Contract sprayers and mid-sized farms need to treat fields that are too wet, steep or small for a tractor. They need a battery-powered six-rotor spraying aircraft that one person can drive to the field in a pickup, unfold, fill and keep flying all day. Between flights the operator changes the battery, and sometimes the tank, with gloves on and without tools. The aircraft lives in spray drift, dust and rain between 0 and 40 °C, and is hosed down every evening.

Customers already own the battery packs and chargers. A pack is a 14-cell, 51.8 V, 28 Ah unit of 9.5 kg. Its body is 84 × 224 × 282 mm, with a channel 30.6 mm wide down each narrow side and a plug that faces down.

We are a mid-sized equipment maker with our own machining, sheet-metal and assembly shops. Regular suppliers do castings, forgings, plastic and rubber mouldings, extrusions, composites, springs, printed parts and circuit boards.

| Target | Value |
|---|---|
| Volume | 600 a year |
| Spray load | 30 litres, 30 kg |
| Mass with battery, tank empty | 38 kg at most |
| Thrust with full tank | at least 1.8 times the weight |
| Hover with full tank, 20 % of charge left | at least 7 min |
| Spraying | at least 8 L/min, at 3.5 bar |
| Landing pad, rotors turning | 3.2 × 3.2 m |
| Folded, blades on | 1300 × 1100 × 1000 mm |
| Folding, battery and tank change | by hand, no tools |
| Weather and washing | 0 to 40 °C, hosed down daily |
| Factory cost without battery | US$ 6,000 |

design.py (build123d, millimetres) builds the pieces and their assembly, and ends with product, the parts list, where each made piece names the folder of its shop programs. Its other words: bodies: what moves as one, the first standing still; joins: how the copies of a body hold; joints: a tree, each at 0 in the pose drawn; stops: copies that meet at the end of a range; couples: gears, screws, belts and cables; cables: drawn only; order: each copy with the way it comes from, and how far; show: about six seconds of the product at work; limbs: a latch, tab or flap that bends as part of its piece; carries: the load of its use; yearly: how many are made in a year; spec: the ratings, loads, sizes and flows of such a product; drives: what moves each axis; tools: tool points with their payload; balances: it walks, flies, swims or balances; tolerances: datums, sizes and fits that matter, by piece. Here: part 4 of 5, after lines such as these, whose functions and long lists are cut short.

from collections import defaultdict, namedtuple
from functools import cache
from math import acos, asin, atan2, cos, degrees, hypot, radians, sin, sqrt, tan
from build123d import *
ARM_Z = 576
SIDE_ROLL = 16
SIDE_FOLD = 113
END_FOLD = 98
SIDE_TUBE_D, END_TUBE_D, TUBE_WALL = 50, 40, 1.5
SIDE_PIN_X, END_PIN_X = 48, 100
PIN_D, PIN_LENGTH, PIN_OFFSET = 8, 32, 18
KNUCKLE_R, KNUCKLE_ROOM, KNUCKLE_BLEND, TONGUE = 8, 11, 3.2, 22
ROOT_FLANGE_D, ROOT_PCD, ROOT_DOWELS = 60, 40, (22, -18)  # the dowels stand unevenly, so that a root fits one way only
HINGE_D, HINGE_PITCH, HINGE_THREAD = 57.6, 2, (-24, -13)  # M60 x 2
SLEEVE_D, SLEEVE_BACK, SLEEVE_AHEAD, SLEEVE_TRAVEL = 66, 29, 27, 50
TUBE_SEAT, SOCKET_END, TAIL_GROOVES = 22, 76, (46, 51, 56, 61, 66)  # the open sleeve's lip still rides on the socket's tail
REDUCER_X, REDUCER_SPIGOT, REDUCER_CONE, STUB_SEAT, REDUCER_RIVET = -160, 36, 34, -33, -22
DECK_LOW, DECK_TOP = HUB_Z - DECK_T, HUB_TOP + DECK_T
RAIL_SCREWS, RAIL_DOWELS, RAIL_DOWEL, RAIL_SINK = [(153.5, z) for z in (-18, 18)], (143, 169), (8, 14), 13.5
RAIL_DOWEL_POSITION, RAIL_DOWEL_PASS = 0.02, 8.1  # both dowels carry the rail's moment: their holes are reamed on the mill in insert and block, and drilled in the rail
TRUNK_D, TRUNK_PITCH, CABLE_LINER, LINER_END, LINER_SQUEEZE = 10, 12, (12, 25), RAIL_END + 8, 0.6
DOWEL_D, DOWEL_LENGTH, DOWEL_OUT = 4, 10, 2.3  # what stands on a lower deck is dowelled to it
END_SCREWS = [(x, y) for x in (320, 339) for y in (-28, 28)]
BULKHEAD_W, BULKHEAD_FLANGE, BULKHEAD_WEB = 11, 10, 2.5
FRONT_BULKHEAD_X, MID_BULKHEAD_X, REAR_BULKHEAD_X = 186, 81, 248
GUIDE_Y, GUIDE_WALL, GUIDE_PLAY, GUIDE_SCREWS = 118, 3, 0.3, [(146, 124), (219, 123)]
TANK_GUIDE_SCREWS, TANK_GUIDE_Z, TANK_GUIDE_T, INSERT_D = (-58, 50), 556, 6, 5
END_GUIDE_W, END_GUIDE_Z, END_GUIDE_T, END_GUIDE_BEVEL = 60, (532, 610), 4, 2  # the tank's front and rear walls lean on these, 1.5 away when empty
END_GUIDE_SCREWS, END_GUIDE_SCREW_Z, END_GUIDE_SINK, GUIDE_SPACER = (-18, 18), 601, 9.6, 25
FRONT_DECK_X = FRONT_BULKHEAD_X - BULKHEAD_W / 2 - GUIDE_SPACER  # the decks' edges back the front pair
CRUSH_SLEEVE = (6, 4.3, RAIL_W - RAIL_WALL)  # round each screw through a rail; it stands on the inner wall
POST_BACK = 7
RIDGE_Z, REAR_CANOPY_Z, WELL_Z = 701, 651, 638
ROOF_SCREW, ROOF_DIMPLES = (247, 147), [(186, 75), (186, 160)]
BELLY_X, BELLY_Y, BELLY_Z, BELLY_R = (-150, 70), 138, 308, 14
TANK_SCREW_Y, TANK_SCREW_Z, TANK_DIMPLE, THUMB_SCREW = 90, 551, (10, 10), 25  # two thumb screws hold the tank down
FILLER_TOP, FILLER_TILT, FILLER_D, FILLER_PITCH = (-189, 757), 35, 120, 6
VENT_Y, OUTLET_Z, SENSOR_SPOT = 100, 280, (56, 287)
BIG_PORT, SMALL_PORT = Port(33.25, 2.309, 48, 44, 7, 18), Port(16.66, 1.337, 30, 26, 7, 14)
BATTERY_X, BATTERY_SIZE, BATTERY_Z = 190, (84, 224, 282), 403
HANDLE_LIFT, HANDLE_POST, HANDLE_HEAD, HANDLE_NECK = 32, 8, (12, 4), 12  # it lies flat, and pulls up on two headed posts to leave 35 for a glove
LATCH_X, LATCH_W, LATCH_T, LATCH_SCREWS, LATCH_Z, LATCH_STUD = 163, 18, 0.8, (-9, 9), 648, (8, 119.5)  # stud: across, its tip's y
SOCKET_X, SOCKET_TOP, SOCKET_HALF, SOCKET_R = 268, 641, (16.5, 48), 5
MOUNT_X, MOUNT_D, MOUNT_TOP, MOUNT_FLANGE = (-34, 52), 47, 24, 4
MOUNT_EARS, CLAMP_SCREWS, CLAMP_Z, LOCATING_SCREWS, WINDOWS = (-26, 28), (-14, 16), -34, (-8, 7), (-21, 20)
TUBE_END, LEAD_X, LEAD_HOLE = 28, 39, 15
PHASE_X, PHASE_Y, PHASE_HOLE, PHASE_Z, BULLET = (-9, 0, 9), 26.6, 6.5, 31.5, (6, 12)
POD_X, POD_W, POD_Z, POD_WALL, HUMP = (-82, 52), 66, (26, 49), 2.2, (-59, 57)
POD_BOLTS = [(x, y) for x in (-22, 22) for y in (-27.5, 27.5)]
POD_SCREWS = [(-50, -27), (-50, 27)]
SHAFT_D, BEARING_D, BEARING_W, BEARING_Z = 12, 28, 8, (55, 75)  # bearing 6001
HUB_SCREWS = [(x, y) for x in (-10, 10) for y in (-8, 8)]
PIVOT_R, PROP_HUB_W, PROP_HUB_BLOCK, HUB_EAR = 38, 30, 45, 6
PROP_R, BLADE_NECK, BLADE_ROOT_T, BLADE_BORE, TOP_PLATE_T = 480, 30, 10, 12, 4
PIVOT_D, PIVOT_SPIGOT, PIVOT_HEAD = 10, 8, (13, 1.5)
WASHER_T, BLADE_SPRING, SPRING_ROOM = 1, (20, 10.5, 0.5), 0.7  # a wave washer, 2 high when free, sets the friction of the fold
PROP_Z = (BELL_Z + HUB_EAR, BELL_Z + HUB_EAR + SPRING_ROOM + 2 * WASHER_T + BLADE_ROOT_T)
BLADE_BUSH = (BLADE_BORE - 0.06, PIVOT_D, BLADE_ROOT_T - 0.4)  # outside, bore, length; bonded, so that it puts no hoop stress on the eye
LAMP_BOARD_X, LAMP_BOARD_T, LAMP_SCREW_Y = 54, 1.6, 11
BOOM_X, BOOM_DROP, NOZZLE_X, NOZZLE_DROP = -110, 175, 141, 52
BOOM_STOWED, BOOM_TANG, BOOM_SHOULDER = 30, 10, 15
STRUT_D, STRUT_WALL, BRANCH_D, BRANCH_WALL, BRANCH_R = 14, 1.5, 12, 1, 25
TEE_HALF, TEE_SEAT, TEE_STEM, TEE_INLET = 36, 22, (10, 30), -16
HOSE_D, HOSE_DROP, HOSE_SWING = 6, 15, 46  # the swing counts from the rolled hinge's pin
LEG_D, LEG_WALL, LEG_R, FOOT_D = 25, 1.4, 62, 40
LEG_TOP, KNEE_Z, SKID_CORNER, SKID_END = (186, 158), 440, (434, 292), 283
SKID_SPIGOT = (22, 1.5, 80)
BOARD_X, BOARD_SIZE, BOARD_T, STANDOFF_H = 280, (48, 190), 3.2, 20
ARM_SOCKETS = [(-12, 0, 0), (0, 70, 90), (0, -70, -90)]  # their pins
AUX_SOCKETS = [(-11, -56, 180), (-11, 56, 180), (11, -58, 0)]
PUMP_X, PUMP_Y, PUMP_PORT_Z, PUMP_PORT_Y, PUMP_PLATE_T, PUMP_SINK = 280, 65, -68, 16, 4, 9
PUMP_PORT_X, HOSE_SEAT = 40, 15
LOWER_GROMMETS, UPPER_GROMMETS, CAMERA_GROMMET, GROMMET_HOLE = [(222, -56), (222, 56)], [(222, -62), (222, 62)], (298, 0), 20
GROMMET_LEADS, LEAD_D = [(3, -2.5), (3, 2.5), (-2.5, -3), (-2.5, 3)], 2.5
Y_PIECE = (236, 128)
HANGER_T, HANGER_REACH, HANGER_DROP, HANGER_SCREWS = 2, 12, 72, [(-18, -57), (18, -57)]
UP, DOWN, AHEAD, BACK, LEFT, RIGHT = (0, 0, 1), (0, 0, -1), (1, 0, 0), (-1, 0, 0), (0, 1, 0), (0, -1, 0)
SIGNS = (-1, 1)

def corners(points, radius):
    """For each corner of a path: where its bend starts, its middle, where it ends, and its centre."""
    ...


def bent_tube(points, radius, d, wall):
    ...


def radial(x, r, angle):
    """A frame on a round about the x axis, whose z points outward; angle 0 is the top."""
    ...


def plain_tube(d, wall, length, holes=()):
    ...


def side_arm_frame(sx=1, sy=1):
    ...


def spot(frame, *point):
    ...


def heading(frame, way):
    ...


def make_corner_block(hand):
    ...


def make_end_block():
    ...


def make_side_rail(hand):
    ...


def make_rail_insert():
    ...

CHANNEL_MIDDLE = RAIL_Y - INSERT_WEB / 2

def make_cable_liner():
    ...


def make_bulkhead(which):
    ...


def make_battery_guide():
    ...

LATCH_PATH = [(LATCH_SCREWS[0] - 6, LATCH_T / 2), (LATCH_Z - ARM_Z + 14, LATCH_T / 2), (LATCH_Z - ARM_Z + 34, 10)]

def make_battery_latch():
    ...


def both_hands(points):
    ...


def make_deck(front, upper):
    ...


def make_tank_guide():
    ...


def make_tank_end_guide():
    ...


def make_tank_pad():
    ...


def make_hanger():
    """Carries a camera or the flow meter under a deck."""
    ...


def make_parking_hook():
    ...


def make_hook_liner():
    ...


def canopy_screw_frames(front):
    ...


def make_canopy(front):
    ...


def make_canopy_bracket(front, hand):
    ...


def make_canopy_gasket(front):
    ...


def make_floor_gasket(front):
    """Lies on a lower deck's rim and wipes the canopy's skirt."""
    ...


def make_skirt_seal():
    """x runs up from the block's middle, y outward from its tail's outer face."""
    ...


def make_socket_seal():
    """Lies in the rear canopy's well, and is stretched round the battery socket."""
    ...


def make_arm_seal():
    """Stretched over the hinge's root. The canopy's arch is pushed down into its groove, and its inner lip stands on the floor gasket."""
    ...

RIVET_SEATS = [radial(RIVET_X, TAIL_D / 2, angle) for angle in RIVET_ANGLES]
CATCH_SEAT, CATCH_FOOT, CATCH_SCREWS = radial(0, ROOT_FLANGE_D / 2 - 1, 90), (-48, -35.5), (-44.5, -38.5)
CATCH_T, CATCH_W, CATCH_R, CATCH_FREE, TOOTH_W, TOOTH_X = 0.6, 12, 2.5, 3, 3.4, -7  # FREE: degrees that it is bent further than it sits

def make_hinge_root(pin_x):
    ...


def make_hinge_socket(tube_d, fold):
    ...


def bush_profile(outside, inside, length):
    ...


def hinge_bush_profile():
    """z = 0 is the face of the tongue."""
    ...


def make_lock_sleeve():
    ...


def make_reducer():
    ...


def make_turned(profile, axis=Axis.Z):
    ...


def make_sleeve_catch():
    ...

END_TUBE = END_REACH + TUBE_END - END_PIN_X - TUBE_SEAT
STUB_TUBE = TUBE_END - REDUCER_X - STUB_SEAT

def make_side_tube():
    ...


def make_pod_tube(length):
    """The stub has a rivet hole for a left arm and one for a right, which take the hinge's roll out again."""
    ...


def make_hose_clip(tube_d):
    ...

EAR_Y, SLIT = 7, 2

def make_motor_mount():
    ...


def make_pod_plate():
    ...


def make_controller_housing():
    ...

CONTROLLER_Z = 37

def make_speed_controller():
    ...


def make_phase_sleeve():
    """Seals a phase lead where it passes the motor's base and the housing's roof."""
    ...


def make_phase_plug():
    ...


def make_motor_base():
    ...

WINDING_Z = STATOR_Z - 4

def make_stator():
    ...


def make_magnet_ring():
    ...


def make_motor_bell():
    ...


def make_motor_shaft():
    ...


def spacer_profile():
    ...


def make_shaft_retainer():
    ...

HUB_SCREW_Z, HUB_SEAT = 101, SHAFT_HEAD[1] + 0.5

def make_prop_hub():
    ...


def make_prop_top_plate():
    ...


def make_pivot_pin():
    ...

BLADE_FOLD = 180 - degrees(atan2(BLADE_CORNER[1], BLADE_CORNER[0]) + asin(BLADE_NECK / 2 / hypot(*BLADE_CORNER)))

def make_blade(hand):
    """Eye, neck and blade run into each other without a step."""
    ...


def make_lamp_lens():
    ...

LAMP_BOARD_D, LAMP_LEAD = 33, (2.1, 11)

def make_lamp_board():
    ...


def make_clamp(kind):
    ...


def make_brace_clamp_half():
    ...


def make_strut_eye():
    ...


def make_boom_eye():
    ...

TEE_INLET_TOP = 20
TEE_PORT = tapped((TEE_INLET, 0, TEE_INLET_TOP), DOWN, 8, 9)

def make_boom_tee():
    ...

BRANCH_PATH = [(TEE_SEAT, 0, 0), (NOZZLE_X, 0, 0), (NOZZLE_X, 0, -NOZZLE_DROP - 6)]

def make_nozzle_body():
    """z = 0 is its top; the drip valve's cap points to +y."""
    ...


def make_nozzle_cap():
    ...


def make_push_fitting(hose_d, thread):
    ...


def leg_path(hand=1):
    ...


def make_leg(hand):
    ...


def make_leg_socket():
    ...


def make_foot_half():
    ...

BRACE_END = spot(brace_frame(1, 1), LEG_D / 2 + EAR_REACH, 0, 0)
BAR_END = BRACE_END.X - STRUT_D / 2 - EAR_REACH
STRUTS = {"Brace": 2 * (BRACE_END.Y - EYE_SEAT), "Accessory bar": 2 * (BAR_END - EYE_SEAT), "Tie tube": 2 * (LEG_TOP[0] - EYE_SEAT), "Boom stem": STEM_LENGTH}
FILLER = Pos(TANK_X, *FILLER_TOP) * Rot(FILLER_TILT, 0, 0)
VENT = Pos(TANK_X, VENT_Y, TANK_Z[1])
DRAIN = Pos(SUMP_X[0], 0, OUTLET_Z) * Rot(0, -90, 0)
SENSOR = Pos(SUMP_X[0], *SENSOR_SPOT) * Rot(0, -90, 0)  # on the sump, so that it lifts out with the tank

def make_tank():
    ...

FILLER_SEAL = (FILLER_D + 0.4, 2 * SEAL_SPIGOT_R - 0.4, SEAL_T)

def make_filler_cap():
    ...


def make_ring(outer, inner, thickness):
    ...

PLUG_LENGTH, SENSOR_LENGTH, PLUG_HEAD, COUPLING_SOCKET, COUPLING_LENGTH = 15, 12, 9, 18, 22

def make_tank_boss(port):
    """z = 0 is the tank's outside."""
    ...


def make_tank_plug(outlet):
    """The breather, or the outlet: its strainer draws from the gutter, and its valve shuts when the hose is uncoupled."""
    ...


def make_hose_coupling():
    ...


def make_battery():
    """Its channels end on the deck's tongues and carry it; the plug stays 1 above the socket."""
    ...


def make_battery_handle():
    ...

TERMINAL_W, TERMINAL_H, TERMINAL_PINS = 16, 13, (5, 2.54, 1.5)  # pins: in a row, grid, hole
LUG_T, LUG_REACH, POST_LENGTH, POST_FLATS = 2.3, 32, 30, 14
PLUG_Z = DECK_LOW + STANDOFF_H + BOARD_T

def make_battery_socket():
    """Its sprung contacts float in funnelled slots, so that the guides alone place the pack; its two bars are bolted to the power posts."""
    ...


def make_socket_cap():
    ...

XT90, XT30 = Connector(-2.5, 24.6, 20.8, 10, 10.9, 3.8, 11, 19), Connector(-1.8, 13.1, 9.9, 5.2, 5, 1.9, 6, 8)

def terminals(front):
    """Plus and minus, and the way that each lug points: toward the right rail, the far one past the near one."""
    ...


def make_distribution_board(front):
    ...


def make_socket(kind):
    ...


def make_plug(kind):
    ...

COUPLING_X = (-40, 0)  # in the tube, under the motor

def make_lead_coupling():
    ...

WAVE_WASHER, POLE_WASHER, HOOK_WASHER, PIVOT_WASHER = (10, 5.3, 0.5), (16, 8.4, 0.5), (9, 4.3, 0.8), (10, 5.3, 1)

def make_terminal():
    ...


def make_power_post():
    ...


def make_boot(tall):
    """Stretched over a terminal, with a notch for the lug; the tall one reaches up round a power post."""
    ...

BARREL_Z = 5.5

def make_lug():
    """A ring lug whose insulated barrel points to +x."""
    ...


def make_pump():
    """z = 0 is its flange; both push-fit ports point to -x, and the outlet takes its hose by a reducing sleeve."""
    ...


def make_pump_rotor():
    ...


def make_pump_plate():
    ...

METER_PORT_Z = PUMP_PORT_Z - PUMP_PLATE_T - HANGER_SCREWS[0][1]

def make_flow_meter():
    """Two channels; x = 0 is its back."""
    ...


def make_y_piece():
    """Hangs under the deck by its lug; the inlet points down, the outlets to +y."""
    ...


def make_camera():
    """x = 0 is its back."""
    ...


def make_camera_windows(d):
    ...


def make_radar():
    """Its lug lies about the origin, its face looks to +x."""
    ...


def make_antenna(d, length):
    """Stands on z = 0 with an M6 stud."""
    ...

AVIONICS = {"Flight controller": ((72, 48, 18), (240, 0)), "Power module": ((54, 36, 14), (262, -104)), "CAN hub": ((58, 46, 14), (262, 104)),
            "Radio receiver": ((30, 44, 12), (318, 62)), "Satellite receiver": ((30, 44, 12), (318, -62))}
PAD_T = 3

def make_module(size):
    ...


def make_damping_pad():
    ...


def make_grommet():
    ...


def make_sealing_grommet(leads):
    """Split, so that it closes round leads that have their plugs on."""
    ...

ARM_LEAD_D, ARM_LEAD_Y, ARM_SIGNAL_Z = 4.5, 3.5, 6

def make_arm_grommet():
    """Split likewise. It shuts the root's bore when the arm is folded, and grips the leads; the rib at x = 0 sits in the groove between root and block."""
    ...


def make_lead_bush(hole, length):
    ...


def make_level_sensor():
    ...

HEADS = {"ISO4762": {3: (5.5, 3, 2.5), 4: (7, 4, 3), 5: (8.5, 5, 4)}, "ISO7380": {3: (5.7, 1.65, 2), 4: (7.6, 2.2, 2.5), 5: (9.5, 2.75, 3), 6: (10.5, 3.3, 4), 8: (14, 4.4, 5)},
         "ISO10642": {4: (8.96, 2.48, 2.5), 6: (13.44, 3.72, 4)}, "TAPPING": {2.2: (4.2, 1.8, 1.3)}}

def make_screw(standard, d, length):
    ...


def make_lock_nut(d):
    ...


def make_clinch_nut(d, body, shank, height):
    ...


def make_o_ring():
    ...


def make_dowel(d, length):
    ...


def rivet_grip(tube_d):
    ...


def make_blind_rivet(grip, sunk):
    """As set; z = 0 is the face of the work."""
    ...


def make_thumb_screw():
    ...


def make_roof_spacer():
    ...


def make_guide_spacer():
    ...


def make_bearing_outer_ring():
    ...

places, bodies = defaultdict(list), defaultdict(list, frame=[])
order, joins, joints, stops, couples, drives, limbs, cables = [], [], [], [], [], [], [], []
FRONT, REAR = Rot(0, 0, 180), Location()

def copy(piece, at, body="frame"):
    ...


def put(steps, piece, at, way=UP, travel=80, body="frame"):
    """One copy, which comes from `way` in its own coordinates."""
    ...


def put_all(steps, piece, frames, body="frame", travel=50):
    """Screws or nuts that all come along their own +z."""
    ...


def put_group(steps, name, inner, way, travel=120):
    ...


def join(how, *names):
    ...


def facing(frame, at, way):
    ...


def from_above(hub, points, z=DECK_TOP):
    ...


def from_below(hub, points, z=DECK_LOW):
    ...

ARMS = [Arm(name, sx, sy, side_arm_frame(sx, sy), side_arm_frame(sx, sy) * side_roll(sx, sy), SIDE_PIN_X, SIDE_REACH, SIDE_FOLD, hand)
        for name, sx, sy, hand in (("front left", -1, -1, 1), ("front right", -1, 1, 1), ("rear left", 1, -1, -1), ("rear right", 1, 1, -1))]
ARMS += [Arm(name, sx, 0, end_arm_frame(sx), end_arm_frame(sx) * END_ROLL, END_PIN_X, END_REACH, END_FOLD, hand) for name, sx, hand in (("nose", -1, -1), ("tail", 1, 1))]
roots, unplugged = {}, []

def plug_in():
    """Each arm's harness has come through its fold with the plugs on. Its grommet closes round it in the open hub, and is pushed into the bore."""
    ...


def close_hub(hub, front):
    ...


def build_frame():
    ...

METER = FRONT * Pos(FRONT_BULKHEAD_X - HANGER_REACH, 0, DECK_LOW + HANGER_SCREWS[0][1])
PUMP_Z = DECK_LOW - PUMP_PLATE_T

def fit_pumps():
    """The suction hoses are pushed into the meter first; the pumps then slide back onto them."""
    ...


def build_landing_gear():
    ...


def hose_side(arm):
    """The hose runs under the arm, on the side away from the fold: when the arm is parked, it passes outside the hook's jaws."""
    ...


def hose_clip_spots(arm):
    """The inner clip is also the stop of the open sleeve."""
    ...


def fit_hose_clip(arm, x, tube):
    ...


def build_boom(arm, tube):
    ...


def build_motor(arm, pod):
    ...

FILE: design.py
def build_pod(arm, tube):
    body, pod, steps = f"{arm.name} arm", arm.frame * Pos(arm.reach, 0, 0), []
    housing = put(steps, "Controller housing", pod, body=body)
    controller = put(steps, "Speed controller", pod, DOWN, body=body)
    join("glue", housing, controller)
    put_group(steps, f"{arm.name} motor", build_motor(arm, pod), heading(pod, UP))
    join("press", controller, *put_all(steps, "Phase plug", [facing(pod, (x, 0, PHASE_Z), LEFT) for x in PHASE_X], body, 10))  # sprung contacts
    floor = []
    join("glue", put(floor, "Pod plate", pod * Pos(0, 0, MOUNT_TOP), body=body), put(floor, "Lead bush", pod * Pos(LEAD_X, 0, POD_Z[0]), travel=10, body=body))
    put_group(steps, f"{arm.name} pod floor", floor, heading(pod, DOWN))
    put_all(steps, "Button screw M3x8", from_below(pod, POD_SCREWS, MOUNT_TOP), body)
    mount = put(steps, "Motor mount", pod, DOWN, body=body)
    put_all(steps, "Cap screw M4x35", from_below(pod, POD_BOLTS, MOUNT_TOP - MOUNT_FLANGE), body)
    lamp, seat = [], pod * Plane((LAMP_BOARD_X, 0, 0), x_dir=LEFT, z_dir=AHEAD).location
    join("glue", mount, put(lamp, "Lamp lens", pod, body=body))
    put(lamp, "Lamp board", seat, DOWN, body=body)
    put_all(lamp, "Tapping screw 2.2x6.5", from_below(seat, [(s * LAMP_SCREW_Y, 0) for s in SIGNS], 0), body)
    put_group(steps, f"{arm.name} lamp", lamp, heading(pod, AHEAD), 30)
    put(order, "Lead coupling", pod, AHEAD, 80, body)
    put_group(order, f"{arm.name} pod", steps, heading(pod, AHEAD), 150)
    join("clamp", mount, tube)
    for s in SIGNS:
        put_all(order, "Button screw M4x6", [facing(pod, (x, s * MOUNT_D / 2, 0), (0, s, 0)) for x in LOCATING_SCREWS], body)
    put_all(order, "Cap screw M4x14", [facing(pod, (x, -EAR_Y, CLAMP_Z), RIGHT) for x in CLAMP_SCREWS], body)


def fit_propeller(arm):
    rotor, hub, steps = f"{arm.name} rotor", arm.frame * Pos(arm.reach, 0, 0) * Rot(0, 0, 90), []
    pivots = [hub * Rot(0, 0, turn) * Pos(PIVOT_R, 0, 0) for turn in (0, 180)]
    centre = put(steps, "Propeller hub", hub, body=rotor)
    join("press", centre, *[put(steps, "Pivot pin", pivot, DOWN, 30, rotor) for pivot in pivots])
    put_group(order, f"{arm.name} hub", steps, heading(hub, UP), 40)
    put_all(order, "Cap screw M4x16", from_above(hub, HUB_SCREWS, HUB_SCREW_Z), rotor)
    for k, pivot in enumerate(pivots, 1):
        name, seat = f"{arm.name} blade {k}", pivot * Pos(0, 0, PROP_Z[0] + SPRING_ROOM)
        put(order, "Wave washer M10", pivot * Pos(0, 0, PROP_Z[0]), body=rotor)
        washer = put(order, "Blade washer", seat, body=rotor)
        steps, middle = [], seat * Pos(0, 0, WASHER_T + BLADE_ROOT_T / 2)
        blade = put(steps, "Blade CCW" if arm.hand > 0 else "Blade CW", middle, body=name)
        join("glue", blade, put(steps, "Blade bush", middle * Pos(0, 0, -BLADE_BUSH[2] / 2), travel=12, body=name))
        put_group(order, name, steps, heading(pivot, UP), 80)
        put(order, "Blade washer", seat * Pos(0, 0, WASHER_T + BLADE_ROOT_T), body=rotor)
        joints.append({"name": name, "type": "hinge", "on": rotor, "moves": name, "at": middle.position, "axis": heading(pivot, UP), "range": [-BLADE_FOLD, BLADE_FOLD], "holds_by": [washer, blade]})
        stops.extend({"joint": name, "at": s * BLADE_FOLD, "between": [blade, centre]} for s in SIGNS)
    put(order, "Propeller top plate", hub * Pos(0, 0, PROP_Z[1]), body=rotor)
    tops = [pivot * Pos(0, 0, PROP_Z[1] + TOP_PLATE_T) for pivot in pivots]
    put_all(order, "Washer M5", tops, rotor, 12)
    put_all(order, "Button screw M5x10", [top * Pos(0, 0, PIVOT_WASHER[2]) for top in tops], rotor)


SLEEVE_OPEN, CATCH_LIFT, LATCH_LIFT = SLEEVE_TRAVEL / HINGE_PITCH * 360, 5, 5


def stowed(arm):
    """Blades laid back along the arm, on the rear side arms a little outward; the boom swung away from the fold; the catch lifted and the sleeve run off the joint."""
    outward = {f"{arm.name} boom": BOOM_STOWED} if arm.sy else {}
    outward |= {f"{arm.name} rotor": 20 * arm.sy} if arm.sx > 0 and arm.sy else {}
    return {**outward, f"{arm.name} blade 1": 88, f"{arm.name} blade 2": -88, f"{arm.name} catch": CATCH_LIFT, f"{arm.name} sleeve.turn": SLEEVE_OPEN}


def bond_arm(arm, pin):
    """On the bench. Every glued joint stops on a shoulder and is riveted through holes drilled beforehand, which set the motor's axis upright."""
    body, steps = f"{arm.name} arm", []
    socket = put(steps, "Side hinge socket" if arm.sy else "End hinge socket", pin, body=body)
    join("press", socket, *[put(steps, "Hinge bush", facing(pin, (0, PIN_OFFSET, s * TONGUE / 2), (0, 0, s)), travel=25, body=body) for s in SIGNS])
    rolled = arm.frame * Rot(-SIDE_ROLL * arm.sy, 0, 0)
    tubes = [put(steps, "Side arm tube" if arm.sy else "End arm tube", rolled * Pos(arm.pin_x + TUBE_SEAT, 0, 0), AHEAD, 60, body)]
    join("glue", socket, tubes[0])
    join("stake", socket, *[put(steps, "Side rivet" if arm.sy else "End rivet", pin * at, travel=15, body=body) for at in RIVET_SEATS])
    if arm.sy:
        step = Pos(arm.reach + REDUCER_X, 0, 0)
        reducer = put(steps, "Reducer", rolled * step, AHEAD, 50, body)
        tubes.append(put(steps, "Stub tube", arm.frame * step * Pos(STUB_SEAT, 0, 0), AHEAD, 80, body))
        join("glue", reducer, *tubes)
        join("stake", tubes[0], put(steps, "Reducer rivet", rolled * step * radial(REDUCER_RIVET, SIDE_TUBE_D / 2, 180), travel=15, body=body))
    put_group(order, f"{arm.name} tube", steps, heading(pin, AHEAD), 30)
    return socket, tubes


def build_arm(arm):
    body, pin = f"{arm.name} arm", arm.hinge * Pos(arm.pin_x, 0, 0)
    socket, tubes = bond_arm(arm, pin)
    join("press", roots[arm.name], put(order, "Hinge pin", pin * Pos(0, PIN_OFFSET, -PIN_LENGTH / 2), travel=45))
    sleeve = put(order, "Lock sleeve", pin, AHEAD, arm.reach + 20, f"{arm.name} sleeve")
    catch = put(order, "Sleeve catch", seat := pin * CATCH_SEAT, travel=15)
    put_all(order, "Button screw M3x6", from_above(seat, [(x, 0) for x in CATCH_SCREWS], CATCH_T), travel=12)
    limbs.append({"name": f"{arm.name} catch", "of": catch, "box": [(CATCH_FOOT[1], -CATCH_W, -1), (TOOTH_X + 15, CATCH_W, 20)], "at": spot(seat, CATCH_FOOT[1], 0, CATCH_T / 2), "axis": heading(seat, RIGHT), "range": [0, CATCH_LIFT]})
    clips = [fit_hose_clip(arm, x, tubes[0]) for x in hose_clip_spots(arm)]
    if arm.sy:
        build_boom(arm, tubes[-1])
    build_pod(arm, tubes[-1])
    first = stowed(arm)
    if arm.sy:  # the rear arm of a side folds first, past the front arm's boom
        other = next(a for a in ARMS if (a.sx, a.sy) == (-arm.sx, arm.sy))
        first |= {**stowed(other), f"{other.name} fold": other.fold} if arm.sx < 0 else {f"{other.name} boom": BOOM_STOWED}
    lock = [sleeve, roots[arm.name]]  # holds the arm open; folded, a side arm is held by the liner of its parking hook
    joints.insert(0, {"name": f"{arm.name} fold", "type": "hinge", "on": "frame", "moves": body, "at": spot(pin, 0, PIN_OFFSET, 0), "axis": heading(pin, UP), "range": [0, arm.fold], "after": first, "holds_by": lock})
    name = f"{arm.name} sleeve"  # it rides on the socket, and the root's thread feeds it; once off the thread it is slid by hand
    joints.append({"name": name, "type": "turn-slide", "on": body, "moves": name, "at": pin.position, "axis": heading(pin, AHEAD), "range": {"slide": [0, SLEEVE_TRAVEL], "turn": [0, SLEEVE_OPEN]},
                   "after": {f"{arm.name} catch": CATCH_LIFT}, "holds_by": [catch, sleeve]})
    couples.append({"follows": f"{name}.slide", "drive": f"{name}.turn", "ratio": HINGE_PITCH / 360, "between": lock})
    stops.extend({"joint": f"{name}.slide", "at": x, "between": [sleeve, other]} for x, other in ((0, socket), (SLEEVE_TRAVEL, clips[0])))
    stops.extend({"joint": f"{arm.name} fold", "at": angle, "between": [socket, roots[arm.name]]} for angle in (0, arm.fold))


def fit_canopies():
    for hub, front in ((FRONT, True), (REAR, False)):
        canopy = put(order, "Front canopy" if front else "Rear canopy", hub, travel=130)
        for at in canopy_screw_frames(front):
            put(order, "Button screw M3x8", hub * at, travel=12)
    put_all(order, "Button screw M3x8", from_above(REAR, both_hands([ROOF_SCREW]), REAR_CANOPY_Z), travel=12)
    join("glue", canopy, put(order, "Socket seal", Pos(SOCKET_X, 0, WELL_Z), travel=20))


OUTLET = DRAIN * Pos(0, 0, BIG_PORT.height + PLUG_HEAD + COUPLING_SOCKET)


def fit_end_guides():
    """From inside the tank's bay: the rear pair onto the middle bulkhead, the front pair onto the decks' edges."""
    head = (END_GUIDE_SINK - HEADS["ISO10642"][4][0]) / 2 - END_GUIDE_T
    for hub, x in ((FRONT, FRONT_DECK_X), (REAR, MID_BULKHEAD_X - BULKHEAD_W / 2)):
        seats = lambda u: [facing(hub, (x + u, s * TANK_SCREW_Y + y, END_GUIDE_SCREW_Z), BACK) for s in SIGNS for y in END_GUIDE_SCREWS]
        if hub is FRONT:
            put_all(order, "Guide spacer", seats(GUIDE_SPACER))
        for s in SIGNS:
            put(order, "Tank end guide", hub * Pos(x, s * TANK_SCREW_Y, 0), BACK, 30)
        put_all(order, "Countersunk screw M4x10", seats(head))


def fit_tank_and_battery():
    steps, seats = [], {}
    tank = put(steps, "Tank", REAR)
    join("rests", tank, "Tank pad-1", "Tank pad-2")
    for piece, at, port in (("Breather cap", VENT, BIG_PORT), ("Outlet strainer", DRAIN, BIG_PORT), ("Level sensor", SENSOR, SMALL_PORT)):
        join("weld", tank, put(steps, "Tank boss" if port == BIG_PORT else "Sensor boss", at, travel=20))
        seats[piece] = put(steps, piece, at * Pos(0, 0, port.height), travel=70)
    put_group(order, "tank", steps, UP, 470)
    put_all(order, "Thumb screw", [facing(REAR, (MID_BULKHEAD_X + BULKHEAD_W / 2, s * TANK_SCREW_Y, TANK_SCREW_Z), AHEAD) for s in SIGNS], travel=25)
    join("press", seats["Outlet strainer"], put(order, "Hose coupling", OUTLET, travel=15))  # its thumb latch holds it
    steps = []
    cap = put(steps, "Filler cap", FILLER, body="filler cap")
    seal = put(steps, "Filler seal", FILLER, DOWN, body="filler cap")
    join("snap", cap, seal)
    put_group(order, "filler cap", steps, heading(FILLER, UP), 40)
    order[-1] |= {"lead": FILLER_PITCH, "at": FILLER.position}
    joints.append({"name": "filler cap", "type": "screw", "on": "frame", "moves": "filler cap", "at": FILLER.position, "axis": heading(FILLER, UP), "pitch": FILLER_PITCH,
                   "range": [0, 1080], "comes_out": True, "holds_by": [seal, tank]})
    seat = Plane((LATCH_X, GUIDE_Y - LATCH_T, ARM_Z), x_dir=UP, z_dir=LEFT).location
    latch = put(order, "Battery latch", seat, DOWN, 20)
    put_all(order, "Button screw M4x6", from_below(seat, [(x, 0) for x in LATCH_SCREWS], 0), travel=12)
    limbs.append({"name": "battery latch", "of": latch, "box": [(DECK_TOP - ARM_Z, -LATCH_W, -1), (LATCH_PATH[-1][0] + 2, LATCH_W, 20)], "at": spot(seat, DECK_TOP - ARM_Z, 0, LATCH_T), "axis": heading(seat, RIGHT), "range": [0, LATCH_LIFT]})
    at = Pos(BATTERY_X, 0, BATTERY_Z)
    order.append({"put": [pack := copy("Battery", at, "battery"), handle := copy("Battery handle", at * Pos(0, 0, BATTERY_SIZE[2]), "battery handle")], "from": UP, "travel": 320})
    joints.append({"name": "battery", "type": "slide", "on": "frame", "moves": "battery", "at": spot(at, 0, 0, ARM_Z - BATTERY_Z), "axis": UP, "range": [0, 290],
                   "after": {"battery latch": LATCH_LIFT, "battery handle": HANDLE_LIFT}, "comes_out": True, "holds_by": "hand"})  # seated, it is latched; above that it hangs by its handle
    stops.append({"joint": "battery", "at": 0, "between": [pack, "Rear upper deck-1"]})
    joints.append({"name": "battery handle", "type": "slide", "on": "battery", "moves": "battery handle", "at": spot(at, 0, 0, BATTERY_SIZE[2]), "axis": UP, "range": [0, HANDLE_LIFT], "holds_by": "hand"})
    stops.extend({"joint": "battery handle", "at": lift, "between": [handle, pack]} for lift in (0, HANDLE_LIFT))


build_frame()
fit_pumps()
build_landing_gear()
for each in ARMS:
    build_arm(each)
plug_in()
close_hub(FRONT, True)
close_hub(REAR, False)
fit_end_guides()
fit_canopies()
for each in ARMS:
    fit_propeller(each)
fit_tank_and_battery()


# ---------------------------------------------------------------- cables and hoses
# Main rail: battery, 14 cells, 44 to 60.9 V, 165 A in hover and 510 A at peak, with its own fuse and anti-spark switch.
#   Socket (550 A peak) to rear board: two bolted copper posts, 4.3 A/mm2 at peak. Each board takes 255 A through 320 A terminals, 70 apart and booted; each stands on copper of its own pole.
#   Rear to front board: 4 AWG pair in the right rail's liner, 255 A at peak; its lugs lie under the posts, so this current does not pass the rear board.
#   Each motor: 120 A sensorless speed controller, fed through an XT90 plug and a 10 AWG pair, 28 A in hover and 85 A at peak; three phase leads with bullet plugs.
#     The leads part at a coupling under the motor. They lie coiled in the tube, which gives the 40 mm that the fold takes and lets the pod be drawn off.
#   Each pump: its own controller, 5 A fuse, XT30 plug and 18 AWG pair, 1.2 A. Power module: 5 A fuse, XT30 plug and 18 AWG pair, 1 A.
#     The fuses are sand-filled ceramic cartridges that break 10 kA at 125 V DC; a short in one of these leads draws 1.5 kA.
# 5 V rail: power module, 3 A, for flight controller, receivers, flow meter and level sensor. 12 V rail: power module, 2 A, through the CAN hub, for radar and cameras.
# Video: the cameras' video cores branch off at their plugs on the CAN hub, and go on in one lead to the radio receiver.
# Lamps: 5 V, 0.1 A, from their speed controller. Signal leads run from the flight controller to every controller; the rear ones lie in the left rail.
# Antennas: both helices go to the satellite receiver, which takes the heading from them, and both whips to the radio receiver.
# There are no brakes, encoders or stop button: the handset disarms the motors, and the battery's switch cuts the main rail.

RED, BLACK, SIGNAL, HOSE = "red silicone", "black silicone", "dark grey rubber", "#77797b plastic"


def run(points, radius, body="frame"):
    """A cable's way along a path with rounded corners."""
    points = [Vector(p) for p in points]
    ways = [(b - a).normalized() for a, b in zip(points, points[1:])]
    through = [[body, points[0], ways[0]]]
    for (start, _, end, _), come, go in zip(corners(points, radius), ways, ways[1:]):
        through += [[body, start, come], [body, end, go]]
    return [*through, [body, points[-1], ways[-1]]]


def lay(d, finish, *runs):
    cables.append({"d": d, "finish": finish, "through": [p for part in runs for p in part]})


def within(frame, *points):
    return [spot(frame, *p) for p in points]


CONTROL_Z = DECK_TOP + PAD_T + 6


def to_flight_controller(side, k, z=594):
    """Up through a grommet of the front deck, as the k-th lead of its inner row, and into the flight controller's side."""
    x, y = UPPER_GROMMETS[1][0] + 2.6 * (k - 2), UPPER_GROMMETS[1][1] - 3
    return within(FRONT, (x, side * y, z), (x, side * y, CONTROL_Z), (x, side * 27, CONTROL_Z))


def to_can_hub(k, z=594):
    """Likewise, in the grommet's outer row."""
    (size, (mx, my)), x, y = AVIONICS["CAN hub"], UPPER_GROMMETS[1][0] + 2.8 * (k - 1.5), UPPER_GROMMETS[1][1] + 2.5
    return within(FRONT, (x, y, z), (x, y, CONTROL_Z), (x, my - 8 * (k - 1), CONTROL_Z), (mx - size[0] / 2, my - 8 * (k - 1), CONTROL_Z))


def along_left_rail(k):
    """Two leads in each bore of the liner."""
    y, z = -CHANNEL_MIDDLE + 1.5 * (-1) ** k, ARM_Z + SIGNS[k // 2] * TRUNK_PITCH / 2 + 1.5 * SIGNS[k % 2]
    return [(LINER_END + 8, y, z), (-LINER_END - 8, y, z), (-212 - 3 * k, -110, 594), *(to_flight_controller(1, k) if k < 3 else to_can_hub(0))]


COIL_R, COIL_PITCH, COIL_TURNS, LEAD_BEND = 11, 66, 4, 15


def along_tube(arm, y, z):
    """A lead from the fold to the coupling, with its spare length in a loose coil."""
    body, start, through = f"{arm.name} arm", arm.pin_x + 75, []
    for k in range(4 * COIL_TURNS + 1):
        a = atan2(z, y) + radians(90 * k)
        through.append([body, spot(arm.frame, start + k * COIL_PITCH / 4, COIL_R * cos(a), COIL_R * sin(a)),
                        heading(arm.frame, Vector(COIL_PITCH / radians(360), -COIL_R * sin(a), COIL_R * cos(a)).normalized())])
    first, *rest = ([body, spot(arm.frame, x, y, z), heading(arm.frame, AHEAD)] for x in (start - 45, start + COIL_TURNS * COIL_PITCH + 40, arm.reach + COUPLING_X[0]))
    return [first, *through, *rest]


def wire_arm(arm, k):
    hub, body, pod = REAR if arm.sx > 0 else FRONT, f"{arm.name} arm", arm.frame * Pos(arm.reach, 0, 0)
    side, plug_end, z = arm.sx * arm.sy, XT90.mouth + XT90.grip, PLUG_Z + XT90.height / 2
    for s, colour in zip(SIGNS, (RED, BLACK)):
        pole, y = s * XT90.pitch / 2, s * ARM_LEAD_Y
        if arm.sy:
            x = BOARD_X - side * pole
            start = within(hub, (x, side * (ARM_SOCKETS[1][1] + plug_end), z), (x, side * (134 - side * pole * 0.6), z)) + within(arm.frame, (-40 - side * y, y, 0))
        else:
            start = within(hub, (BOARD_X + ARM_SOCKETS[0][0] + plug_end, pole, z), (BOARD_X + 42, pole, z)) + within(arm.frame, (-14, y, 0))
        lay(ARM_LEAD_D, colour, run(start + within(arm.frame, (arm.pin_x - 30, y, 0)), LEAD_BEND), along_tube(arm, y, 0))
        lay(ARM_LEAD_D, colour, run(within(pod, (COUPLING_X[1], y, 0), (LEAD_X + 1, y, 0), (LEAD_X + 1, y, CONTROLLER_Z)), LEAD_BEND, body))
        lay(1.2, colour, run(within(pod, (LEAD_X + 4, s * 0.7, CONTROLLER_Z), (LEAD_X + 4, s * 0.7, LAMP_LEAD[1]), (LAMP_BOARD_X, s * LAMP_LEAD[0], LAMP_LEAD[1])), 5, body))
    for x in PHASE_X:
        lay(3.5, BLACK, run(within(pod, (x, BULLET[1], PHASE_Z), (x, PHASE_Y, PHASE_Z), (x, PHASE_Y, WINDING_Z)), 11, body))
    way = within(arm.frame, (arm.pin_x - 30, 0, ARM_SIGNAL_Z), (-30, 0, ARM_SIGNAL_Z)) + within(hub, (300, 0, 601)) * (not arm.sy)
    if arm.sx < 0:
        way += to_flight_controller(side or -1, 4 if arm.sy else 0)
    else:
        way += [(262, 142, 601), (300, 70, 601), (300, -70, 601)] * (arm.sy > 0) + [(294, -70, 597)] * (not arm.sy) + [(250, -134, 580 + 3 * k)] * (arm.sy >= 0) + along_left_rail(k)
    lay(LEAD_D, SIGNAL, run(way[::-1], 8.5), along_tube(arm, 0, ARM_SIGNAL_Z))
    lay(LEAD_D, SIGNAL, run(within(pod, (COUPLING_X[1], 0, ARM_SIGNAL_Z), (LEAD_X - 4, 0, ARM_SIGNAL_Z), (LEAD_X - 4, 0, CONTROLLER_Z)), 8.5, body))


def plumb_arm(arm):
    """The hose crosses the fold on the axis of its pin, and passes close by the boom's bolt, so that neither move pulls on it."""
    side, (near, far), low = -arm.sy, hose_clip_spots(arm), -SIDE_TUBE_D / 2 - HOSE_DROP
    under = -46 if heading(arm.hinge, UP).Z > 0 else 46
    x, y, z = Y_PIECE[0] - arm.sx * 6.2, Y_PIECE[1] + 32, DECK_LOW - 10
    way = [(x, y, z), (x, y + 18, z)]
    if arm.sx > 0:
        way = [(x, y, z), (x, y + 20, z), (x - 14, y + 20, 496), (120, y + 20, 500), (70, 156, 530), (-70, 156, 530), (-120, y + 20, 500), (-232, y + 20, 500)]
    way = within(FRONT, *[(a, side * b, c) for a, b, c in way]) + within(arm.hinge, (arm.pin_x - 16, PIN_OFFSET, under), (arm.pin_x, PIN_OFFSET, under))
    inlet = arm.reach + BOOM_X + TEE_INLET
    lay(HOSE_D, HOSE, run(way, 19), run(within(hose_side(arm), (near - 5, 0, low), (far + 6, 0, low)), 1, f"{arm.name} arm"),
        run(within(arm.frame, (inlet, 0, -66), (inlet, 0, TEE_INLET_TOP + 10 - BOOM_DROP)), 1, f"{arm.name} boom"))


def wire_trunk():
    for k, (colour, z) in enumerate(((RED, ARM_Z + TRUNK_PITCH / 2), (BLACK, ARM_Z - TRUNK_PITCH / 2))):
        ends = []
        for hub, front in ((REAR, False), (FRONT, True)):
            (x, y, turn), s = terminals(front)[k], -1 if front else 1
            lug = hub * Pos(BOARD_X + x, y, PLUG_Z + TERMINAL_H + BARREL_Z) * Rot(0, 0, turn)
            bend = [(294, s * 114, 596), (226, s * 146, 593)] if k == 0 else [(226, s * 141, 579)]
            ends.append([*within(lug, (LUG_REACH, 0, 0), (LUG_REACH + 14 + 48 * k, 0, 0)), *within(hub, *bend, (LINER_END + 8, s * CHANNEL_MIDDLE, z))])
        lay(TRUNK_D, colour, run(ends[0] + ends[1][::-1], 30))


def wire_avionics():
    (size, (px, py)), (hub_size, (hx, hy)), low = AVIONICS["Power module"], AVIONICS["CAN hub"], CONTROL_Z - 3.5
    (x, y), (sx, sy, _), z = UPPER_GROMMETS[0], AUX_SOCKETS[2], PLUG_Z + XT30.height / 2
    end = BOARD_X + sx + XT30.mouth + XT30.grip
    for s, colour in zip(SIGNS, (RED, BLACK)):
        pole = -s * XT30.pitch / 2  # this socket faces the other way than the pumps'
        lay(2.2, colour, run(within(FRONT, (end, sy + pole, z), (end + 9, sy + pole, z), (end + 9, sy + pole, 554), (x + pole, y - 3, 554), (x + pole, y - 3, CONTROL_Z + 2),
                                    (x + pole, py - pole, CONTROL_Z + 2), (px - size[0] / 2, py - pole, CONTROL_Z + 2)), 7))
        lay(1.8, colour, run(within(FRONT, (px + size[0] / 2, py - s, low), (299 + s, py - s, low), (299 + s, hy + s, low), (hx + hub_size[0] / 2, hy + s, low)), 6))
    rx, ry = AVIONICS["Radio receiver"][1]
    lay(LEAD_D, SIGNAL, run(within(FRONT, (hx + hub_size[0] / 2, hy + 10, CONTROL_Z), (rx, hy + 10, CONTROL_Z), (rx, ry + 25, CONTROL_Z)), 10))  # video
    for side in SIGNS:
        mx, my = AVIONICS["CAN hub" if side > 0 else "Power module"][1]
        lay(3, SIGNAL, run(within(FRONT, (mx, side * 27, CONTROL_Z), (mx, my - side * (26 if side > 0 else 21), CONTROL_Z)), 1))
        rx, ry = AVIONICS["Radio receiver" if side > 0 else "Satellite receiver"][1]
        lay(2.5, SIGNAL, run(within(FRONT, (276, side * 12, CONTROL_Z), (rx, side * 12, CONTROL_Z), (rx, ry - side * 25, CONTROL_Z)), 10))
        post, z = FRONT * side_arm_frame(1, side) * Pos(-POST_BACK, 0, 0), CONTROL_Z + 4
        for s, tip, receiver in ((1, DECK_TOP - 16, "Satellite receiver"), (-1, DECK_LOW + 16, "Radio receiver")):
            (size, (rx, ry)), x, y = AVIONICS[receiver], UPPER_GROMMETS[1][0] + 6, side * (UPPER_GROMMETS[1][1] + 1 + s)
            port = y if ry * side > 0 else ry + side * 10
            across = [(284 + 2 * s, y, z), (284 + 2 * s, port, z)] * (port != y)
            lay(1.2, BLACK, run(within(post, (0, 0, tip - ARM_Z), (0, 0, s * 9), (-12, 0, s * 9), (-24, 0, 26 + s)) + within(
                FRONT, (x, y, 601), (x, y, z), *across, (rx - size[0] / 2, port, z)), 4))


def wire_belly():
    """What hangs under the hubs; each lead has its own hole in a grommet."""
    port, lens_z, z = PUMP_Z + PUMP_PORT_Z, DECK_LOW + HANGER_SCREWS[0][1], PLUG_Z + XT30.height / 2
    (gx, gy), inlet = LOWER_GROMMETS[1], PUMP_X - PUMP_PORT_X + HOSE_SEAT
    power_x, (signal_x, signal_y) = gx + GROMMET_LEADS[0][0], GROMMET_LEADS[3]
    rise = lambda y: [(gx + signal_x, y, 526), (gx + signal_x, y, 574)]
    for side in SIGNS:
        for s, colour in zip(SIGNS, (RED, BLACK)):
            pole = s * XT30.pitch / 2
            lay(2.2, colour, run(within(FRONT, (BOARD_X + AUX_SOCKETS[0][0] - XT30.mouth - XT30.grip, side * gy + pole, z), (power_x, side * gy + pole, z), (power_x, side * gy + pole, 526),
                                        (gx + 12, side * PUMP_Y + pole, 514), (PUMP_X - 29, side * PUMP_Y + pole, 514)), 7))
        lay(2, SIGNAL, run(within(FRONT, (PUMP_X - 29, side * PUMP_Y, 506), (gx + 6, side * PUMP_Y, 506), *rise(side * (gy + signal_y))) + to_flight_controller(side, 3), 7))
        lay(12, HOSE, run([spot(METER, 30 - HOSE_SEAT, side * (PUMP_Y - PUMP_PORT_Y), METER_PORT_Z), spot(FRONT, inlet, side * (PUMP_Y - PUMP_PORT_Y), port)], 1))
        lay(HOSE_D, HOSE, run(within(FRONT, *[(a, side * b, c) for a, b, c in ((inlet, PUMP_Y + PUMP_PORT_Y, port), (218, PUMP_Y + PUMP_PORT_Y, port), (218, 120, port),
                                                                              (Y_PIECE[0], Y_PIECE[1] + 14, port + 12), (Y_PIECE[0], Y_PIECE[1] + 14, DECK_LOW - 29))]), 19))
    up_from_camera = [(END_SCREWS[0][0] + HANGER_REACH + HANGER_T, 0, lens_z), (CAMERA_GROMMET[0], 0, lens_z), (CAMERA_GROMMET[0], 0, 558)]
    lay(LEAD_D, SIGNAL, run(within(FRONT, *up_from_camera, (236, 70, 558)) + to_can_hub(2), 8))
    lay(LEAD_D, SIGNAL, run([*up_from_camera, (280, -50, 556), (280, -126, 556), *along_left_rail(3)], 8))
    lay(LEAD_D, SIGNAL, run([spot(METER, 22, -40, -2), *within(FRONT, (212, -40, lens_z - 2), *rise(signal_y - gy)), *to_flight_controller(-1, 1)], 8))
    (x, y, z), ahead = spot(SENSOR, 0, 0, SMALL_PORT.height + 12), BELLY_X[0] - 8
    lay(LEAD_D, SIGNAL, run([(x, y, z), (ahead, y, z), (ahead, y, lens_z - 18), spot(METER, 0, -y, -18)], 8))
    knee = leg_path()[1]
    lay(LEAD_D, SIGNAL, run(within(FRONT, (2 * BRACE_END.X - BAR_END + 6, 20, BRACE_END.Z + 18), (BRACE_END.X - 6, 20, BRACE_END.Z + 18), (BRACE_END.X - 10, BRACE_END.Y - 8, BRACE_END.Z + 24),
                                   (knee.X, knee.Y - 17, knee.Z - 4), (knee.X, knee.Y - 17, 496), (208, 60, 510), *rise(gy - signal_y)) + to_can_hub(1), 8))
    inlet = spot(METER, 11, 0, HOSE_SEAT - 42)
    lay(12, HOSE, run([spot(OUTLET, 0, 0, COUPLING_LENGTH - HOSE_SEAT), (inlet.X, 0, OUTLET_Z), inlet], 36))


wire_trunk()
wire_avionics()
wire_belly()
for number, each in enumerate(ARMS):
    wire_arm(each, number % 3)
    if each.sy:
        plumb_arm(each)


# ---------------------------------------------------------------- assembly

def copies(piece, shape):
    return [at * shape for at in places[piece]]


if __name__ == "__main__":
    assembly = Compound(children=[
        *copies("Side rail", make_side_rail(1)),  # Side rail
        *copies("Corner block right", make_corner_block(1)),  # Corner block right
        *copies("Corner block left", make_corner_block(-1)),  # Corner block left
        *copies("End block", make_end_block()),  # End block
        *copies("Front bulkhead", make_bulkhead("front")),  # Front bulkhead
        *copies("Middle bulkhead", make_bulkhead("middle")),  # Middle bulkhead
        *copies("Rear bulkhead", make_bulkhead("rear")),  # Rear bulkhead
        *copies("Battery guide", make_battery_guide()),  # Battery guide

        *copies("Front canopy bracket A", make_canopy_bracket(True, 1)),  # Front canopy bracket A
        *copies("Front canopy bracket B", make_canopy_bracket(True, -1)),  # Front canopy bracket B
        *copies("Rear canopy bracket A", make_canopy_bracket(False, 1)),  # Rear canopy bracket A
        *copies("Rear canopy bracket B", make_canopy_bracket(False, -1)),  # Rear canopy bracket B
        *copies("Front lower deck", make_deck(True, False)),  # Front lower deck
        *copies("Front upper deck", make_deck(True, True)),  # Front upper deck
        *copies("Rear lower deck", make_deck(False, False)),  # Rear lower deck
        *copies("Rear upper deck", make_deck(False, True)),  # Rear upper deck
        *copies("Pump plate", make_pump_plate()),  # Pump plate
        *copies("Hanger", make_hanger()),  # Hanger
        *copies("Tank guide", make_tank_guide()),  # Tank guide
        *copies("Tank pad", make_tank_pad()),  # Tank pad
        *copies("Hook liner", make_hook_liner()),  # Hook liner
        *copies("Front canopy gasket", make_canopy_gasket(True)),  # Front canopy gasket
        *copies("Rear canopy gasket", make_canopy_gasket(False)),  # Rear canopy gasket
        *copies("Arm seal", make_arm_seal()),  # Arm seal
        *copies("Socket seal", make_socket_seal()),  # Socket seal
        *copies("Foot half", make_foot_half()),  # Foot half
        *copies("Damping pad", make_damping_pad()),  # Damping pad
        *copies("Parking hook", make_parking_hook()),  # Parking hook
        *copies("Front canopy", make_canopy(True)),  # Front canopy
        *copies("Rear canopy", make_canopy(False)),  # Rear canopy
        *copies("Side hinge root", make_hinge_root(SIDE_PIN_X)),  # Side hinge root
        *copies("End hinge root", make_hinge_root(END_PIN_X)),  # End hinge root
        *copies("Side hinge socket", make_hinge_socket(SIDE_TUBE_D, SIDE_FOLD)),  # Side hinge socket
        *copies("End hinge socket", make_hinge_socket(END_TUBE_D, END_FOLD)),  # End hinge socket
        *copies("Lock sleeve", make_lock_sleeve()),  # Lock sleeve
        *copies("Hinge bush", make_turned(hinge_bush_profile())),  # Hinge bush
        *copies("Blade bush", make_turned(bush_profile(*BLADE_BUSH))),  # Blade bush
        *copies("Sleeve catch", make_sleeve_catch()),  # Sleeve catch
        *copies("Reducer", make_reducer()),  # Reducer
        *copies("Side hose clip", make_hose_clip(SIDE_TUBE_D)),  # Side hose clip
        *copies("End arm band", make_hose_clip(END_TUBE_D)),  # End arm band
        *copies("Motor mount", make_motor_mount()),  # Motor mount
        *copies("Pod plate", make_pod_plate()),  # Pod plate
        *copies("Controller housing", make_controller_housing()),  # Controller housing
        *copies("Motor base", make_motor_base()),  # Motor base
        *copies("Motor bell", make_motor_bell()),  # Motor bell
        *copies("Motor shaft", make_motor_shaft()),  # Motor shaft
        *copies("Bearing spacer", make_turned(spacer_profile())),  # Bearing spacer
        *copies("Shaft retainer", make_shaft_retainer()),  # Shaft retainer
        *copies("Propeller hub", make_prop_hub()),  # Propeller hub
        *copies("Propeller top plate", make_prop_top_plate()),  # Propeller top plate
        *copies("Blade CCW", make_blade(1)),  # Blade CCW
        *copies("Blade CW", make_blade(-1)),  # Blade CW
        *copies("Lamp lens", make_lamp_lens()),  # Lamp lens
        *copies("Lamp board", make_lamp_board()),  # Lamp board
        *copies("Distribution board", make_distribution_board(True)),  # Distribution board
        *copies("Boom clamp", make_clamp("boom")),  # Boom clamp
        *copies("Bar clamp", make_clamp("bar")),  # Bar clamp
        *copies("Skid clamp", make_clamp("skid")),  # Skid clamp
        *copies("Brace clamp half", make_brace_clamp_half()),  # Brace clamp half
        *copies("Strut eye", make_strut_eye()),  # Strut eye
        *copies("Boom eye", make_boom_eye()),  # Boom eye
        *copies("Boom tee", make_boom_tee()),  # Boom tee
        *copies("Brace", plain_tube(STRUT_D, STRUT_WALL, STRUTS["Brace"])),  # Brace
        *copies("Accessory bar", plain_tube(STRUT_D, STRUT_WALL, STRUTS["Accessory bar"])),  # Accessory bar
        *copies("Tie tube", plain_tube(STRUT_D, STRUT_WALL, STRUTS["Tie tube"])),  # Tie tube
        *copies("Boom stem", plain_tube(STRUT_D, STRUT_WALL, STRUTS["Boom stem"])),  # Boom stem
        *copies("Boom branch", bent_tube(BRANCH_PATH, BRANCH_R, BRANCH_D, BRANCH_WALL)),  # Boom branch
        *copies("Leg A", make_leg(1)),  # Leg A
        *copies("Leg B", make_leg(-1)),  # Leg B
        *copies("Leg socket", make_leg_socket()),  # Leg socket
        *copies("Skid", plain_tube(LEG_D, LEG_WALL, 2 * SKID_END)),  # Skid
        *copies("Skid spigot", plain_tube(*SKID_SPIGOT)),  # Skid spigot
        *copies("Tank", make_tank()),  # Tank
        *copies("Filler cap", make_filler_cap()),  # Filler cap
        *copies("Filler seal", make_ring(*FILLER_SEAL)),  # Filler seal
        *copies("Side rail left", make_side_rail(-1)),  # Side rail left
        *copies("Rail insert", make_rail_insert()),  # Rail insert
        *copies("Battery latch", make_battery_latch()),  # Battery latch
        *copies("Front floor gasket", make_floor_gasket(True)),  # Front floor gasket
        *copies("Rear floor gasket", make_floor_gasket(False)),  # Rear floor gasket
        *copies("Skirt seal", make_skirt_seal()),  # Skirt seal
        *copies("Pivot pin", make_pivot_pin()),  # Pivot pin
        *copies("Rear distribution board", make_distribution_board(False)),  # Rear distribution board
        *copies("Cable liner", make_cable_liner()),  # Cable liner
        *copies("Tank end guide", make_tank_end_guide()),  # Tank end guide
        *copies("Side arm tube", make_side_tube()),  # Side arm tube
        *copies("End arm tube", make_pod_tube(END_TUBE)),  # End arm tube
        *copies("Stub tube", make_pod_tube(STUB_TUBE)),  # Stub tube
        *copies("Stator", make_stator()),  # Stator
        *copies("Magnet ring", make_magnet_ring()),  # Magnet ring
        *copies("Bearing outer ring", make_bearing_outer_ring()),  # Bearing outer ring
        *copies("Bearing inner ring", make_ring(17.1, SHAFT_D, BEARING_W)),  # Bearing inner ring
        *copies("Speed controller", make_speed_controller()),  # Speed controller
        *copies("Blade washer", make_ring(24, PIVOT_D + 0.2, WASHER_T)),  # Blade washer
        *copies("Hinge pin", make_dowel(PIN_D, PIN_LENGTH)),  # Hinge pin
        *copies("Nozzle body", make_nozzle_body()),  # Nozzle body
        *copies("Nozzle cap", make_nozzle_cap()),  # Nozzle cap
        *copies("Push fitting", make_push_fitting(HOSE_D, TEE_PORT.d)),  # Push fitting
        *copies("Breather cap", make_tank_plug(False)),  # Breather cap
        *copies("Outlet strainer", make_tank_plug(True)),  # Outlet strainer
        *copies("Hose coupling", make_hose_coupling()),  # Hose coupling
        *copies("Tank boss", make_tank_boss(BIG_PORT)),  # Tank boss
        *copies("Sensor boss", make_tank_boss(SMALL_PORT)),  # Sensor boss
        *copies("Y-piece", make_y_piece()),  # Y-piece
        *copies("Pump", make_pump()),  # Pump
        *copies("Pump rotor", make_pump_rotor()),  # Pump rotor
        *copies("Flow meter", make_flow_meter()),  # Flow meter
        *copies("Level sensor", make_level_sensor()),  # Level sensor
        *copies("Camera", make_camera()),  # Camera
        *copies("Camera lens", make_camera_windows(16)),  # Camera lens
        *copies("Camera lamp", make_camera_windows(17)),  # Camera lamp
        *copies("Radar", make_radar()),  # Radar
        *copies("Post antenna", make_antenna(23, 60)),  # Post antenna
        *copies("Whip antenna", make_antenna(6, 136)),  # Whip antenna
        *copies("Flight controller", make_module(AVIONICS["Flight controller"][0])),  # Flight controller
        *copies("Power module", make_module(AVIONICS["Power module"][0])),  # Power module
        *copies("CAN hub", make_module(AVIONICS["CAN hub"][0])),  # CAN hub
        *copies("Radio receiver", make_module(AVIONICS["Radio receiver"][0])),  # Radio receiver
        *copies("Satellite receiver", make_module(AVIONICS["Satellite receiver"][0])),  # Satellite receiver
        *copies("Battery", make_battery()),  # Battery
        *copies("Battery handle", make_battery_handle()),  # Battery handle
        *copies("Battery socket", make_battery_socket()),  # Battery socket
        *copies("Socket cap", make_socket_cap()),  # Socket cap
        *copies("XT90 socket", make_socket(XT90)),  # XT90 socket
        *copies("XT90 plug", make_plug(XT90)),  # XT90 plug
        *copies("XT30 socket", make_socket(XT30)),  # XT30 socket
        *copies("XT30 plug", make_plug(XT30)),  # XT30 plug
        *copies("Power terminal", make_terminal()),  # Power terminal
        *copies("Power post", make_power_post()),  # Power post
        *copies("Terminal boot", make_boot(False)),  # Terminal boot
        *copies("Post boot", make_boot(True)),  # Post boot
        *copies("Trunk lug", make_lug()),  # Trunk lug
        *copies("Phase plug", make_phase_plug()),  # Phase plug
        *copies("Phase sleeve", make_phase_sleeve()),  # Phase sleeve
        *copies("Grommet", make_grommet()),  # Grommet
        *copies("Camera grommet", make_sealing_grommet([(0, 0)])),  # Camera grommet
        *copies("Pump grommet", make_sealing_grommet(GROMMET_LEADS)),  # Pump grommet
        *copies("Arm grommet", make_arm_grommet()),  # Arm grommet
        *copies("Lead bush", make_lead_bush(LEAD_HOLE, POD_Z[0] - MOUNT_TOP + MOUNT_FLANGE)),  # Lead bush
        *copies("Lead coupling", make_lead_coupling()),  # Lead coupling
        *copies("Sleeve O-ring", make_o_ring()),  # Sleeve O-ring
        *copies("Wave washer M5", make_ring(*WAVE_WASHER)),  # Wave washer M5
        *copies("Wave washer M8", make_ring(*POLE_WASHER)),  # Wave washer M8
        *copies("Wave washer M10", make_ring(*BLADE_SPRING)),  # Wave washer M10
        *copies("Washer M4", make_ring(*HOOK_WASHER)),  # Washer M4
        *copies("Washer M5", make_ring(*PIVOT_WASHER)),  # Washer M5
        *copies("Dowel 4x10", make_dowel(DOWEL_D, DOWEL_LENGTH)),  # Dowel 4x10
        *copies("Dowel 8x14", make_dowel(*RAIL_DOWEL)),  # Dowel 8x14
        *copies("Side rivet", make_blind_rivet(rivet_grip(SIDE_TUBE_D), True)),  # Side rivet
        *copies("End rivet", make_blind_rivet(rivet_grip(END_TUBE_D), True)),  # End rivet
        *copies("Reducer rivet", make_blind_rivet((SIDE_TUBE_D - END_TUBE_D) / 2 + TUBE_WALL, False)),  # Reducer rivet
        *copies("Thumb screw", make_thumb_screw()),  # Thumb screw
        *copies("Roof spacer", make_roof_spacer()),  # Roof spacer
        *copies("Guide spacer", make_guide_spacer()),  # Guide spacer
        *copies("Insert M4", make_ring(INSERT_D, 4, -TANK_GUIDE_T)),  # Insert M4
        *copies("Crush sleeve", make_ring(*CRUSH_SLEEVE)),  # Crush sleeve
        *copies("Button screw M3x6", make_screw("ISO7380", 3, 6)),  # Button screw M3x6
        *copies("Button screw M3x8", make_screw("ISO7380", 3, 8)),  # Button screw M3x8
        *copies("Button screw M4x6", make_screw("ISO7380", 4, 6)),  # Button screw M4x6
        *copies("Button screw M4x10", make_screw("ISO7380", 4, 10)),  # Button screw M4x10
        *copies("Button screw M4x12", make_screw("ISO7380", 4, 12)),  # Button screw M4x12
        *copies("Button screw M4x16", make_screw("ISO7380", 4, 16)),  # Button screw M4x16
        *copies("Button screw M4x20", make_screw("ISO7380", 4, 20)),  # Button screw M4x20
        *copies("Button screw M4x25", make_screw("ISO7380", 4, 25)),  # Button screw M4x25
        *copies("Button screw M4x30", make_screw("ISO7380", 4, 30)),  # Button screw M4x30
        *copies("Button screw M5x10", make_screw("ISO7380", 5, 10)),  # Button screw M5x10
        *copies("Button screw M5x30", make_screw("ISO7380", 5, 30)),  # Button screw M5x30
        *copies("Button screw M6x16", make_screw("ISO7380", 6, 16)),  # Button screw M6x16
        *copies("Button screw M8x12", make_screw("ISO7380", 8, 12)),  # Button screw M8x12
        *copies("Button screw M8x16", make_screw("ISO7380", 8, 16)),  # Button screw M8x16
        *copies("Cap screw M4x14", make_screw("ISO4762", 4, 14)),  # Cap screw M4x14
        *copies("Cap screw M4x16", make_screw("ISO4762", 4, 16)),  # Cap screw M4x16
        *copies("Cap screw M4x35", make_screw("ISO4762", 4, 35)),  # Cap screw M4x35
        *copies("Cap screw M4x45", make_screw("ISO4762", 4, 45)),  # Cap screw M4x45
        *copies("Cap screw M5x25", make_screw("ISO4762", 5, 25)),  # Cap screw M5x25
        *copies("Countersunk screw M4x10", make_screw("ISO10642", 4, 10)),  # Countersunk screw M4x10
        *copies("Countersunk screw M6x20", make_screw("ISO10642", 6, 20)),  # Countersunk screw M6x20
        *copies("Tapping screw 2.2x6.5", make_screw("TAPPING", 2.2, 6.5)),  # Tapping screw 2.2x6.5
        *copies("Tapping screw 2.2x9.5", make_screw("TAPPING", 2.2, 9.5)),  # Tapping screw 2.2x9.5
        *copies("Lock nut M4", make_lock_nut(4)),  # Lock nut M4
        *copies("Lock nut M5", make_lock_nut(5)),  # Lock nut M5
        *copies("Clinch nut M3", make_clinch_nut(3, 6.3, 4.2, 1.5)),  # Clinch nut M3
        *copies("Clinch nut M4", make_clinch_nut(4, 7.9, 5.4, 2)),  # Clinch nut M4
        *copies("Standoff M3x20", make_ring(4.2, 3, STANDOFF_H)),  # Standoff M3x20
    ])


ALUMINIUM, SHEET, RUBBER = "aluminium 6061-T6", "aluminium 5052-H32", "rubber EPDM"
NYLON = "PA6-GF30"
ANODISED, CARBON, BLADE_GREY = "#2b2c2e anodised", "#3f4042 plastic", "#4c4d4f plastic"
BLACK_PLASTIC, BLACK_RUBBER, RED_PLASTIC, WHITE_PLASTIC = "#222325 plastic", "black rubber", "#e0161c plastic", "#dadada plastic"


def made(folder, material, finish, **more):
    return {"folder": folder, "material": material, "finish": finish, **more}


def bought(name, grams=None, finish=None, material=None, **more):
    return {"bought": name, **({"grams": grams, "finish": finish, "material": material} if grams else {}), **more}


def thread(male, d, pitch, start, end):
    return {"male": male, "d": d, "pitch": pitch, "from": start, "to": end}


def port_thread(male, port, start, end):
    return [thread(male, port.d, port.pitch, (0, 0, start), (0, 0, end))]


def rail_dowel_positions(holes):
    return {"features": [{"at": Vector(hole.at) + Vector(hole.along), "d": hole.d, "position": RAIL_DOWEL_POSITION} for hole in holes if hole.d == RAIL_DOWEL[0]]}


ROOT_THREAD = thread(True, ROOT_FLANGE_D, HINGE_PITCH, *[(x, 0, 0) for x in HINGE_THREAD])
TANK_PLUG_THREAD = port_thread(True, BIG_PORT, 0, -PLUG_LENGTH)
HANGER_THREADS = [thread(False, 3, 0.5, (0, y, 0), (8, y, 0)) for y, _ in HANGER_SCREWS]
SPRAYING = {**{f"{arm.name} rotor": arm.hand * 1440 for arm in ARMS}, "left pump": 1800, "right pump": 1800}

product = {
    "name": "Agricultural spraying hexacopter, 30 litres",
    "yearly": 600,
